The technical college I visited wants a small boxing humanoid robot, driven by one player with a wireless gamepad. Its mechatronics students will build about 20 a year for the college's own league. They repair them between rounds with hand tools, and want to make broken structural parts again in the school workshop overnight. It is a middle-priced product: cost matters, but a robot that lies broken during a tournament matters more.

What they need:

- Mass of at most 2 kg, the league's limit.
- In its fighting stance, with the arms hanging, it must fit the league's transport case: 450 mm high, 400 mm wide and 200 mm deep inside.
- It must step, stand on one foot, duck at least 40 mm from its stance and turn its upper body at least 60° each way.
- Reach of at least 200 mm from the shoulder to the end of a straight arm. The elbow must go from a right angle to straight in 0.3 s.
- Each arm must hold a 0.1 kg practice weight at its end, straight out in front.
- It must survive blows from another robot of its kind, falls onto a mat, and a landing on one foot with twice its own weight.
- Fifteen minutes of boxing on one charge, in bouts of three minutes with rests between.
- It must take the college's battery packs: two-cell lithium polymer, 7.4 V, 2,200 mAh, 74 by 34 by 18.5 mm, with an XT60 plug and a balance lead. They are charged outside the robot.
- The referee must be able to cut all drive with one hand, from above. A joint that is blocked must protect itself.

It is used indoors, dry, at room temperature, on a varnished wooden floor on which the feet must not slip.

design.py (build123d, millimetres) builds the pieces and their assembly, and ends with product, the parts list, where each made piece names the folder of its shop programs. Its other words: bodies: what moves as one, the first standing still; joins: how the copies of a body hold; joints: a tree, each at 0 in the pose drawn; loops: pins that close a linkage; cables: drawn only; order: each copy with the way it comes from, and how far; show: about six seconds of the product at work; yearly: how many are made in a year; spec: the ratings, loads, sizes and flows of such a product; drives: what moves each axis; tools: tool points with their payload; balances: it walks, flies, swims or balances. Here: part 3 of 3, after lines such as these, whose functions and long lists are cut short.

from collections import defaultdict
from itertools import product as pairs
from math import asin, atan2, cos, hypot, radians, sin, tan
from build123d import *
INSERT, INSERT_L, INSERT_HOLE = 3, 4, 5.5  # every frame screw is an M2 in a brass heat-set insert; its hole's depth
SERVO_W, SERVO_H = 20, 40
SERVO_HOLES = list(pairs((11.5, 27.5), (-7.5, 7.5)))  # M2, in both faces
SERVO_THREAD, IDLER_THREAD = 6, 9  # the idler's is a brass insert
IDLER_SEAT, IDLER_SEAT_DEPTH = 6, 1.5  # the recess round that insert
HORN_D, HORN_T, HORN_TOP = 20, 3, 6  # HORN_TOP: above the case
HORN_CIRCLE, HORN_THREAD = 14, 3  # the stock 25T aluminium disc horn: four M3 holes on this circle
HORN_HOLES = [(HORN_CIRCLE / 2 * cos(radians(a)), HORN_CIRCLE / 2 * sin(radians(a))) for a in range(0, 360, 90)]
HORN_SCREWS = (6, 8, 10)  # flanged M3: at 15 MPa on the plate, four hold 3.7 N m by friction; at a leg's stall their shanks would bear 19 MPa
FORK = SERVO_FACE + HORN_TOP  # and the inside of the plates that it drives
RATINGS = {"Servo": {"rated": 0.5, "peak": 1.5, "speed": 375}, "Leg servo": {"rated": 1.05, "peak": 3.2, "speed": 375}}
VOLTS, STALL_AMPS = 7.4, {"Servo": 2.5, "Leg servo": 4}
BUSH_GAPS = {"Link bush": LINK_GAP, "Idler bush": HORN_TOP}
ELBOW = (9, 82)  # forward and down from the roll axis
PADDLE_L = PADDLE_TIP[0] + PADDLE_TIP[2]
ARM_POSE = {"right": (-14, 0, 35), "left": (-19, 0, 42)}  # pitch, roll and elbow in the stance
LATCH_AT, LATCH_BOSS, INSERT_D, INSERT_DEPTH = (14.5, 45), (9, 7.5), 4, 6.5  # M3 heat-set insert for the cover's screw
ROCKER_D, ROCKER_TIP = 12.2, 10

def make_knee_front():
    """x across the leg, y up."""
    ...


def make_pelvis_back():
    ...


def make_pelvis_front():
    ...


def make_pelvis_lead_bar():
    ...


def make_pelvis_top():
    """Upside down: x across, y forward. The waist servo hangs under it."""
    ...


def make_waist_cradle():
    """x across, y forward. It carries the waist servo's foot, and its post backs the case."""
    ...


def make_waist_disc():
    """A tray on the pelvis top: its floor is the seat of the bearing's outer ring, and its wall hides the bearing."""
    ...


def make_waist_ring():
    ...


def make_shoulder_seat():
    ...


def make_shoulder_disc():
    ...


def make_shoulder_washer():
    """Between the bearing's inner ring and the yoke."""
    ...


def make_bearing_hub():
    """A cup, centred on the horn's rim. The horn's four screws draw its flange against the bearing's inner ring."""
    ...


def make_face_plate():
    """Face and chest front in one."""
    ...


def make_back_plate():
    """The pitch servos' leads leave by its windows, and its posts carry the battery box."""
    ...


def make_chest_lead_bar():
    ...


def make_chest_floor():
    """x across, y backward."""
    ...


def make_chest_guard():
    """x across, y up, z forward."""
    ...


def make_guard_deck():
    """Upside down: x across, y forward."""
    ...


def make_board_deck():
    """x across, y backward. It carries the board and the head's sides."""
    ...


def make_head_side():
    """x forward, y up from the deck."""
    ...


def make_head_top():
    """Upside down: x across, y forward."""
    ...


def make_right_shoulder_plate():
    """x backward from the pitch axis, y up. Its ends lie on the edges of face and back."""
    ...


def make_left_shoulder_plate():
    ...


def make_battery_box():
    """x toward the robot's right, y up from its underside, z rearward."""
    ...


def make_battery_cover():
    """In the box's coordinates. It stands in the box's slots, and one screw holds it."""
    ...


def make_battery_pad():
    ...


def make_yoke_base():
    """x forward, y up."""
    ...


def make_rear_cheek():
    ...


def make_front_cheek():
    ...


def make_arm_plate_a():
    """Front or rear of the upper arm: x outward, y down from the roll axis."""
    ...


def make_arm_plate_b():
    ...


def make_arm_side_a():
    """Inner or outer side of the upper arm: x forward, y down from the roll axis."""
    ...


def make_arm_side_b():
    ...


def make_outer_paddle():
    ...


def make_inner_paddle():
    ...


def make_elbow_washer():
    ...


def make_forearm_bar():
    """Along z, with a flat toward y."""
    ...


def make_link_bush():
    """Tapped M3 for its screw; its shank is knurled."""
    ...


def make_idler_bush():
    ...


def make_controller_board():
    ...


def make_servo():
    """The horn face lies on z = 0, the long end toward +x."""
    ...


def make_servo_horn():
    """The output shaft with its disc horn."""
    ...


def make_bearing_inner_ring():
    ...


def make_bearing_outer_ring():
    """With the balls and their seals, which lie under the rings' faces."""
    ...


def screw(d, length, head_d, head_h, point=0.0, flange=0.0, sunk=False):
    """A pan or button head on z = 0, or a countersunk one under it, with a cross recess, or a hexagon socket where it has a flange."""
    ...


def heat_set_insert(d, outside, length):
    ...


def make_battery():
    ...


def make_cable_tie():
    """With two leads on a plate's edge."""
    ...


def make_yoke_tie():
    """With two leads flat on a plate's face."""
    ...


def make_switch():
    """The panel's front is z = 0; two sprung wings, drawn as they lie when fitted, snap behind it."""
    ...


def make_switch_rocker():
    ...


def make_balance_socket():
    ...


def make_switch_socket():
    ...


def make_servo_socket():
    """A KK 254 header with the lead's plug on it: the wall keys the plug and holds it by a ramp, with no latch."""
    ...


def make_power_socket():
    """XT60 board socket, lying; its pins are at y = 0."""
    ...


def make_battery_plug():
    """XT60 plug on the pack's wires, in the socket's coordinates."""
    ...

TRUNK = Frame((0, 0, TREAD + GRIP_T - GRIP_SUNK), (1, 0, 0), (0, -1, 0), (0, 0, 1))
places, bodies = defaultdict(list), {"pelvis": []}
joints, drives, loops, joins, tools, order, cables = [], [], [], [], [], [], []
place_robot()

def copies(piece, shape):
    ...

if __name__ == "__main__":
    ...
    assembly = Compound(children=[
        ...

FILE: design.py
        *copies("Knee front", make_knee_front()),  # Knee front
        *copies("Pelvis back", make_pelvis_back()),  # Pelvis back
        *copies("Pelvis front", make_pelvis_front()),  # Pelvis front
        *copies("Pelvis lead bar", make_pelvis_lead_bar()),  # Pelvis lead bar
        *copies("Pelvis top", make_pelvis_top()),  # Pelvis top
        *copies("Waist cradle", make_waist_cradle()),  # Waist cradle
        *copies("Waist ring", make_waist_ring()),  # Waist ring
        *copies("Waist disc", make_waist_disc()),  # Waist disc
        *copies("Chest floor", make_chest_floor()),  # Chest floor
        *copies("Face plate", make_face_plate()),  # Face plate
        *copies("Back plate", make_back_plate()),  # Back plate
        *copies("Chest lead bar", make_chest_lead_bar()),  # Chest lead bar
        *copies("Chest guard", make_chest_guard()),  # Chest guard
        *copies("Guard deck", make_guard_deck()),  # Guard deck
        *copies("Board deck", make_board_deck()),  # Board deck
        *copies("Head side", make_head_side()),  # Head side
        *copies("Head top", make_head_top()),  # Head top
        *copies("Battery box", make_battery_box()),  # Battery box
        *copies("Battery cover", make_battery_cover()),  # Battery cover
        *copies("Battery pad", make_battery_pad()),  # Battery pad
        *copies("Right shoulder plate", make_right_shoulder_plate()),  # Right shoulder plate
        *copies("Left shoulder plate", make_left_shoulder_plate()),  # Left shoulder plate
        *copies("Shoulder seat", make_shoulder_seat()),  # Shoulder seat
        *copies("Shoulder washer", make_shoulder_washer()),  # Shoulder washer
        *copies("Shoulder disc", make_shoulder_disc()),  # Shoulder disc
        *copies("Yoke base", make_yoke_base()),  # Yoke base
        *copies("Rear cheek", make_rear_cheek()),  # Rear cheek
        *copies("Front cheek", make_front_cheek()),  # Front cheek
        *copies("Arm plate A", make_arm_plate_a()),  # Arm plate A
        *copies("Arm plate B", make_arm_plate_b()),  # Arm plate B
        *copies("Arm side A", make_arm_side_a()),  # Arm side A
        *copies("Arm side B", make_arm_side_b()),  # Arm side B
        *copies("Outer paddle", make_outer_paddle()),  # Outer paddle
        *copies("Inner paddle", make_inner_paddle()),  # Inner paddle
        *copies("Elbow washer", make_elbow_washer()),  # Elbow washer
        *copies("Forearm bar", make_forearm_bar()),  # Forearm bar
        *copies("Bearing hub", make_bearing_hub()),  # Bearing hub
        *copies("Link bush", make_link_bush()),  # Link bush
        *copies("Idler bush", make_idler_bush()),  # Idler bush
        *copies("Controller board", make_controller_board()),  # Controller board
        *copies("Servo", make_servo()),  # Servo
        *copies("Servo horn", make_servo_horn()),  # Servo horn
        *copies("Leg servo", make_servo()),  # Leg servo
        *copies("Leg servo horn", make_servo_horn()),  # Leg servo horn
        *copies("Bearing inner ring", make_bearing_inner_ring()),  # Bearing inner ring
        *copies("Bearing outer ring", make_bearing_outer_ring()),  # Bearing outer ring
        *copies("Battery", make_battery()),  # Battery
        *copies("Battery plug", make_battery_plug()),  # Battery plug
        *copies("Cable tie", make_cable_tie()),  # Cable tie
        *copies("Yoke tie", make_yoke_tie()),  # Yoke tie
        *copies("Switch", make_switch()),  # Switch
        *copies("Switch rocker", make_switch_rocker()),  # Switch rocker
        *copies("Servo socket", make_servo_socket()),  # Servo socket
        *copies("Switch socket", make_switch_socket()),  # Switch socket
        *copies("Balance socket", make_balance_socket()),  # Balance socket
        *copies("Power socket", make_power_socket()),  # Power socket
        *copies("Cover insert", heat_set_insert(3, INSERT_D, 5)),  # Cover insert

        *copies("Frame insert", heat_set_insert(2, INSERT, INSERT_L)),  # Frame insert
        *copies("Cover screw", screw(3, 6, 5.6, 2.4)),  # Cover screw
        *copies("Frame screw", screw(2, 6, 4, 1.6)),  # Frame screw
        *copies("Clamp screw", screw(2, 8, 4, 1.6)),  # Clamp screw
        *copies("Box screw", screw(2.2, 9.5, 3.8, 1.1, point=1.8, sunk=True)),  # Box screw
        *copies("Bar screw", screw(2.9, 13, 5.5, 2.4, point=2.3)),  # Bar screw
        *copies("Sunk screw M2x6", screw(2, 6, 3.8, 1.2, sunk=True)),  # Sunk screw M2x6
        *copies("Screw M2x6", screw(2, 6, 4, 1.6)),  # Screw M2x6
        *copies("Screw M2x8", screw(2, 8, 4, 1.6)),  # Screw M2x8
        *copies("Screw M2x10", screw(2, 10, 4, 1.6)),  # Screw M2x10
        *copies("Pivot screw short", screw(3, 6, 5.2, 1.65, flange=6.9)),  # Pivot screw short
        *copies("Pivot screw long", screw(3, 16, 5.2, 1.65, flange=6.9)),  # Pivot screw long
        *copies("Horn screw M3x6", screw(3, 6, 5.2, 1.65, flange=6.9)),  # Horn screw M3x6
        *copies("Horn screw M3x8", screw(3, 8, 5.2, 1.65, flange=6.9)),  # Horn screw M3x8
        *copies("Horn screw M3x10", screw(3, 10, 5.2, 1.65, flange=6.9)),  # Horn screw M3x10
    ])


def thread(d, pitch, start, end, male=False):
    return {"male": male, "d": d, "pitch": pitch, "from": list(start), "to": list(end)}


def arm_pose(hand, *angles):
    """Pitch, roll and elbow from a straight hanging arm."""
    return {f"{hand} {joint}": angle - drawn for joint, angle, drawn in zip(("shoulder pitch", "shoulder roll", "elbow"), angles, ARM_POSE[hand])}


def guard(hand):
    return arm_pose(hand, 45, 5, 88)


def punch(hand):
    return arm_pose(hand, 88, 5, 5)


def leg_pose(hand, duck, spread):
    """From the stance, with the sole kept level."""
    return {f"{hand} {joint}": angle for joint, angle in (("thigh", duck), ("shin", duck), ("hip roll", spread), ("ankle roll", -spread))}


def legs(duck, spread):
    return {**leg_pose("right", duck, spread), **leg_pose("left", duck, spread)}


def stride(standing, lifted, lift):
    """The hips lean over one foot, and the other leg draws up."""
    return {**leg_pose(standing, 0, -10), **leg_pose(lifted, lift, 10)}


BLUE = "#0a62d0 plastic"
SWITCH_NAME = "round rocker switch, hole 15, on-off, 3 A 250 V"
case_threads = [thread(2, 0.4, (x, y, z), (x, y, z + way * SERVO_THREAD)) for x, y in SERVO_HOLES for z, way in ((0, -1), (-SERVO_H, 1))]
case_threads.append(thread(3, 0.5, (0, 0, IDLER_SEAT_DEPTH - SERVO_H), (0, 0, IDLER_THREAD - SERVO_H)))


def servo_unit(piece, grams):
    """The servos turn further than any joint, which leaves room to trim their neutrals."""
    name = (f"hobby servo for robots, standard size, dual shaft, no ears (DSSERVO RDS kind), digital, metal gears, 270 deg, {VOLTS} V (8.4 at most), "
            f"{RATINGS[piece]['peak']} N m, {STALL_AMPS[piece]} A stalled; in each face 4 holes M2 on 16 by 15, idler thread M3 in a recess of {IDLER_SEAT}; "
            f"with stock 25T disc horn of {HORN_D}, 4 holes M3 on a circle of {HORN_CIRCLE}")
    return {piece: {"bought": name, "material": "pa6, glass-filled", "finish": "#1478e6 plastic", "grams": grams, "threads": case_threads},
            f"{piece} horn": {"bought": name, "material": "aluminium", "finish": "#1478e6 paint", "grams": 4,
                              "threads": [thread(HORN_THREAD, 0.5, (x, y, HORN_TOP), (x, y, HORN_TOP - HORN_T)) for x, y in HORN_HOLES]}}


def flanged_screw(length, grams):
    return {"bought": f"flanged button head socket screw M3 x {length}, ISO 7380-2", "material": "steel", "finish": "zinc steel", "grams": grams,
            "threads": [thread(3, 0.5, (0, 0, 0), (0, 0, -length), male=True)]}


bought = {
    **servo_unit("Servo", 56),
    **servo_unit("Leg servo", 61),
    **{f"Bearing {ring} ring": {"bought": "thin section ball bearing 6706-2RS, 30 x 37 x 4, 0.95 kN static", "material": "bearing steel", "finish": "ground steel", "grams": grams}
       for ring, grams in (("inner", 3), ("outer", 4.5))},
    "Battery": {"bought": "lithium polymer battery pack 2S, 7.4 V, 2200 mAh, 50 C, 74 x 34 x 18.5, with 14 AWG wires and balance lead", "material": "lithium polymer", "finish": "#0c4fa8 plastic", "grams": 98},
    "Battery plug": {"bought": "XT60 plug for wires, 2 pins, 60 A", "material": "pa6", "finish": "yellow plastic", "grams": 4},
    "Cable tie": {"bought": "cable tie 2.5 x 100, nylon, 80 N", "material": "pa66", "finish": BLUE, "grams": 0.3, "flexible": True},
    "Yoke tie": {"bought": "cable tie 2.5 x 160, nylon, 80 N", "material": "pa66", "finish": BLUE, "grams": 0.3, "flexible": True},
    "Switch": {"bought": SWITCH_NAME, "material": "pa6", "finish": "black plastic", "grams": 2},
    "Switch rocker": {"bought": SWITCH_NAME, "material": "pc", "finish": "black plastic", "grams": 0.7},
    "Switch socket": {"bought": "JST XH header and plug, 2 pins, 3 A", "material": "pa6", "finish": "white plastic", "grams": 0.4},
    "Balance socket": {"bought": "JST XH header and plug, 3 pins, 3 A", "material": "pa6", "finish": "white plastic", "grams": 0.5},
    "Servo socket": {"bought": "Molex KK 254 friction-lock header and keyed plug, 3 pins, 4 A", "material": "pa6", "finish": "white plastic", "grams": 0.9},
    "Power socket": {"bought": "XT60 board socket, angled, 2 pins, 60 A", "material": "pa6", "finish": "yellow plastic", "grams": 4},
    "Bar screw": {"bought": "TAPPING 2.9x13"},
    "Box screw": {"bought": "countersunk tapping screw ST2.2 x 9.5, ISO 7050", "material": "steel", "finish": "zinc steel", "grams": 0.2,
                  "threads": [thread(2.2, -0.8, (0, 0, -1.1), (0, 0, -9.5), male=True)]},
    # The M2 and M3 screws are bought with a nylon locking patch
    "Frame screw": {"bought": "ISO7045 M2x6"},
    "Clamp screw": {"bought": "ISO7045 M2x8"},
    **{f"Screw M2x{n}": {"bought": f"ISO7045 M2x{n}"} for n in (6, 8, 10)},
    "Sunk screw M2x6": {"bought": "countersunk screw M2 x 6, cross recess, ISO 7046", "material": "steel", "finish": "zinc steel", "grams": 0.15,
                        "threads": [thread(2, 0.4, (0, 0, -1.2), (0, 0, -6), male=True)]},
    "Pivot screw short": flanged_screw(6, 0.6),
    "Pivot screw long": flanged_screw(16, 1.1),
    **{f"Horn screw M3x{n}": flanged_screw(n, grams) for n, grams in zip(HORN_SCREWS, (0.6, 0.7, 0.8))},
    "Frame insert": {"bought": f"INSERT M2x{INSERT_L}"},
    "Cover insert": {"bought": "INSERT M3x5"},
    "Cover screw": {"bought": "ISO7045 M3x6"},
}
unprinted = {"Controller board": ("FR4", "FR4"), "Sole grip": ("rubber NR", "black rubber"), "Battery pad": ("foam", "black foam"),
             **{name: ("brass C360", "brass") for name in BUSH_GAPS}, "Bearing hub": ("aluminium 6061-T6", "aluminium")}
made = {name: dict(zip(("folder", "material", "finish"), (name.lower().replace(" ", "_"), *unprinted.get(name, ("PETG", BLUE))))) for name in places if name not in bought}
GRAMS = 1800

product = {
    "name": "Boxing robot light version",
    "yearly": 20,
    "pieces": {**made, **bought},
    "bodies": bodies,
    "joins": joins,
    "joints": joints,
    "loops": loops,
    "drives": drives,
    "tools": tools,
    "balances": True,
    "order": order,
    # Supply: the pack gives 7.4 V and 110 A. All servos stalled draw 8 x 4 + 7 x 2.5 = 49.5 A, through 14 AWG wires and one XT60 pair.
    # Servo rails: right side and waist 26 A, left side 23.5 A; each has a 30 A blade fuse and two Si7141DP transistors.
    # Each servo has its own resettable fuse, 20 milliohm shunt, 4 A socket and 22 AWG lead, with pulses from one PCA9685 channel;
    # its potentiometer and bridge are inside its case. No brakes, no fans.
    # Stall: a leg's fuse holds 1.5 A and trips at 3 A (rated torque takes 1.3 A, a stall 4 A); the others hold 1.1 A and trip at 2 A (0.8 A and 2.5 A).
    # A stalled servo is thus cut off in some ten seconds, 6 K warmer, with or without the controller.
    # Heat: two ADS7828 read all fifteen shunts. The controller eases a joint that has stalled for a second, and sums each servo's power into its
    # case's temperature (49 J/K, 0.1 W/K): at 55 C it beeps, crouches and cuts both rails. A bout of three minutes warms the hottest case by 20 K.
    # Logic rail: 3.3 V, 2 A from an AP63203, behind its own 1 A fuse and the rocker switch, for the ESP32-C3 (gamepad radio), pulse driver and alarm.
    # The rocker switch is the stop: open, or with a broken wire, it takes the drive off the transistors' gates, which cuts every servo.
    # Cell protection: the controller reads each cell through the balance lead, beeps at 3.5 V, and at 3.3 V cuts both rails and sleeps.
    # Mean draw in a bout: leg pitch 4 x 0.85, leg roll 4 x 0.4, arms and waist 7 x 0.25, logic 0.1 = 6.9 A; 80% of the pack lasts 15 minutes.
    "cables": cables,
    "show": [
        {"move": {"power": 2 * ROCKER_TIP}, "seconds": 0.2},
        {"move": {**guard("right"), **guard("left")}, "seconds": 0.8},
        {"move": stride("left", "right", 0), "seconds": 0.3},
        {"move": stride("left", "right", 12), "seconds": 0.3},
        {"move": stride("right", "left", 0), "seconds": 0.5},
        {"move": stride("right", "left", 12), "seconds": 0.3},
        {"move": {**legs(0, 0), **punch("left"), "waist": -35}, "seconds": 0.5},
        {"move": {**guard("left"), **punch("right"), "waist": 40}, "seconds": 0.6},
        {"move": {**guard("right"), **legs(20, 0), "waist": 0}, "seconds": 0.6},
        {"move": {**legs(8, 12), **arm_pose("left", 20, 80, 80), "waist": 20}, "seconds": 0.6},
        {"move": {**legs(4, 0), **arm_pose("left", 85, 60, 45), "waist": -50}, "seconds": 0.5},
        {"move": {**legs(0, 0), **guard("left"), **arm_pose("right", 110, 0, 60), "waist": 30}, "seconds": 0.6},
        {"move": {**guard("right"), "waist": 0}, "seconds": 0.5},
        {"move": {**arm_pose("right", *ARM_POSE["right"]), **arm_pose("left", *ARM_POSE["left"])}, "seconds": 0.6},
    ],
    "spec": {
        "grams": GRAMS,
        "volts": VOLTS,
        "run_hours": 0.25,
        "loads": [
            # a punch with the elbow stalled, and a sideways blow that just turns the shoulder
            *({"on": tools[0]["on"], "at": tools[0]["at"], "newtons": round(1000 * RATINGS["Servo"]["peak"] / lever, 1), "way": way}
              for lever, way in ((PADDLE_L, -TRUNK.fore), (PADDLE_L + ELBOW[1], TRUNK.out))),
            # landing on one foot with twice the robot's weight
            {"on": "Right sole-1", "at": places["Right sole"][0].position - TRUNK.fore * FORK, "newtons": round(2 * 9.81 * GRAMS / 1000), "way": TRUNK.up},
        ],
    },
}
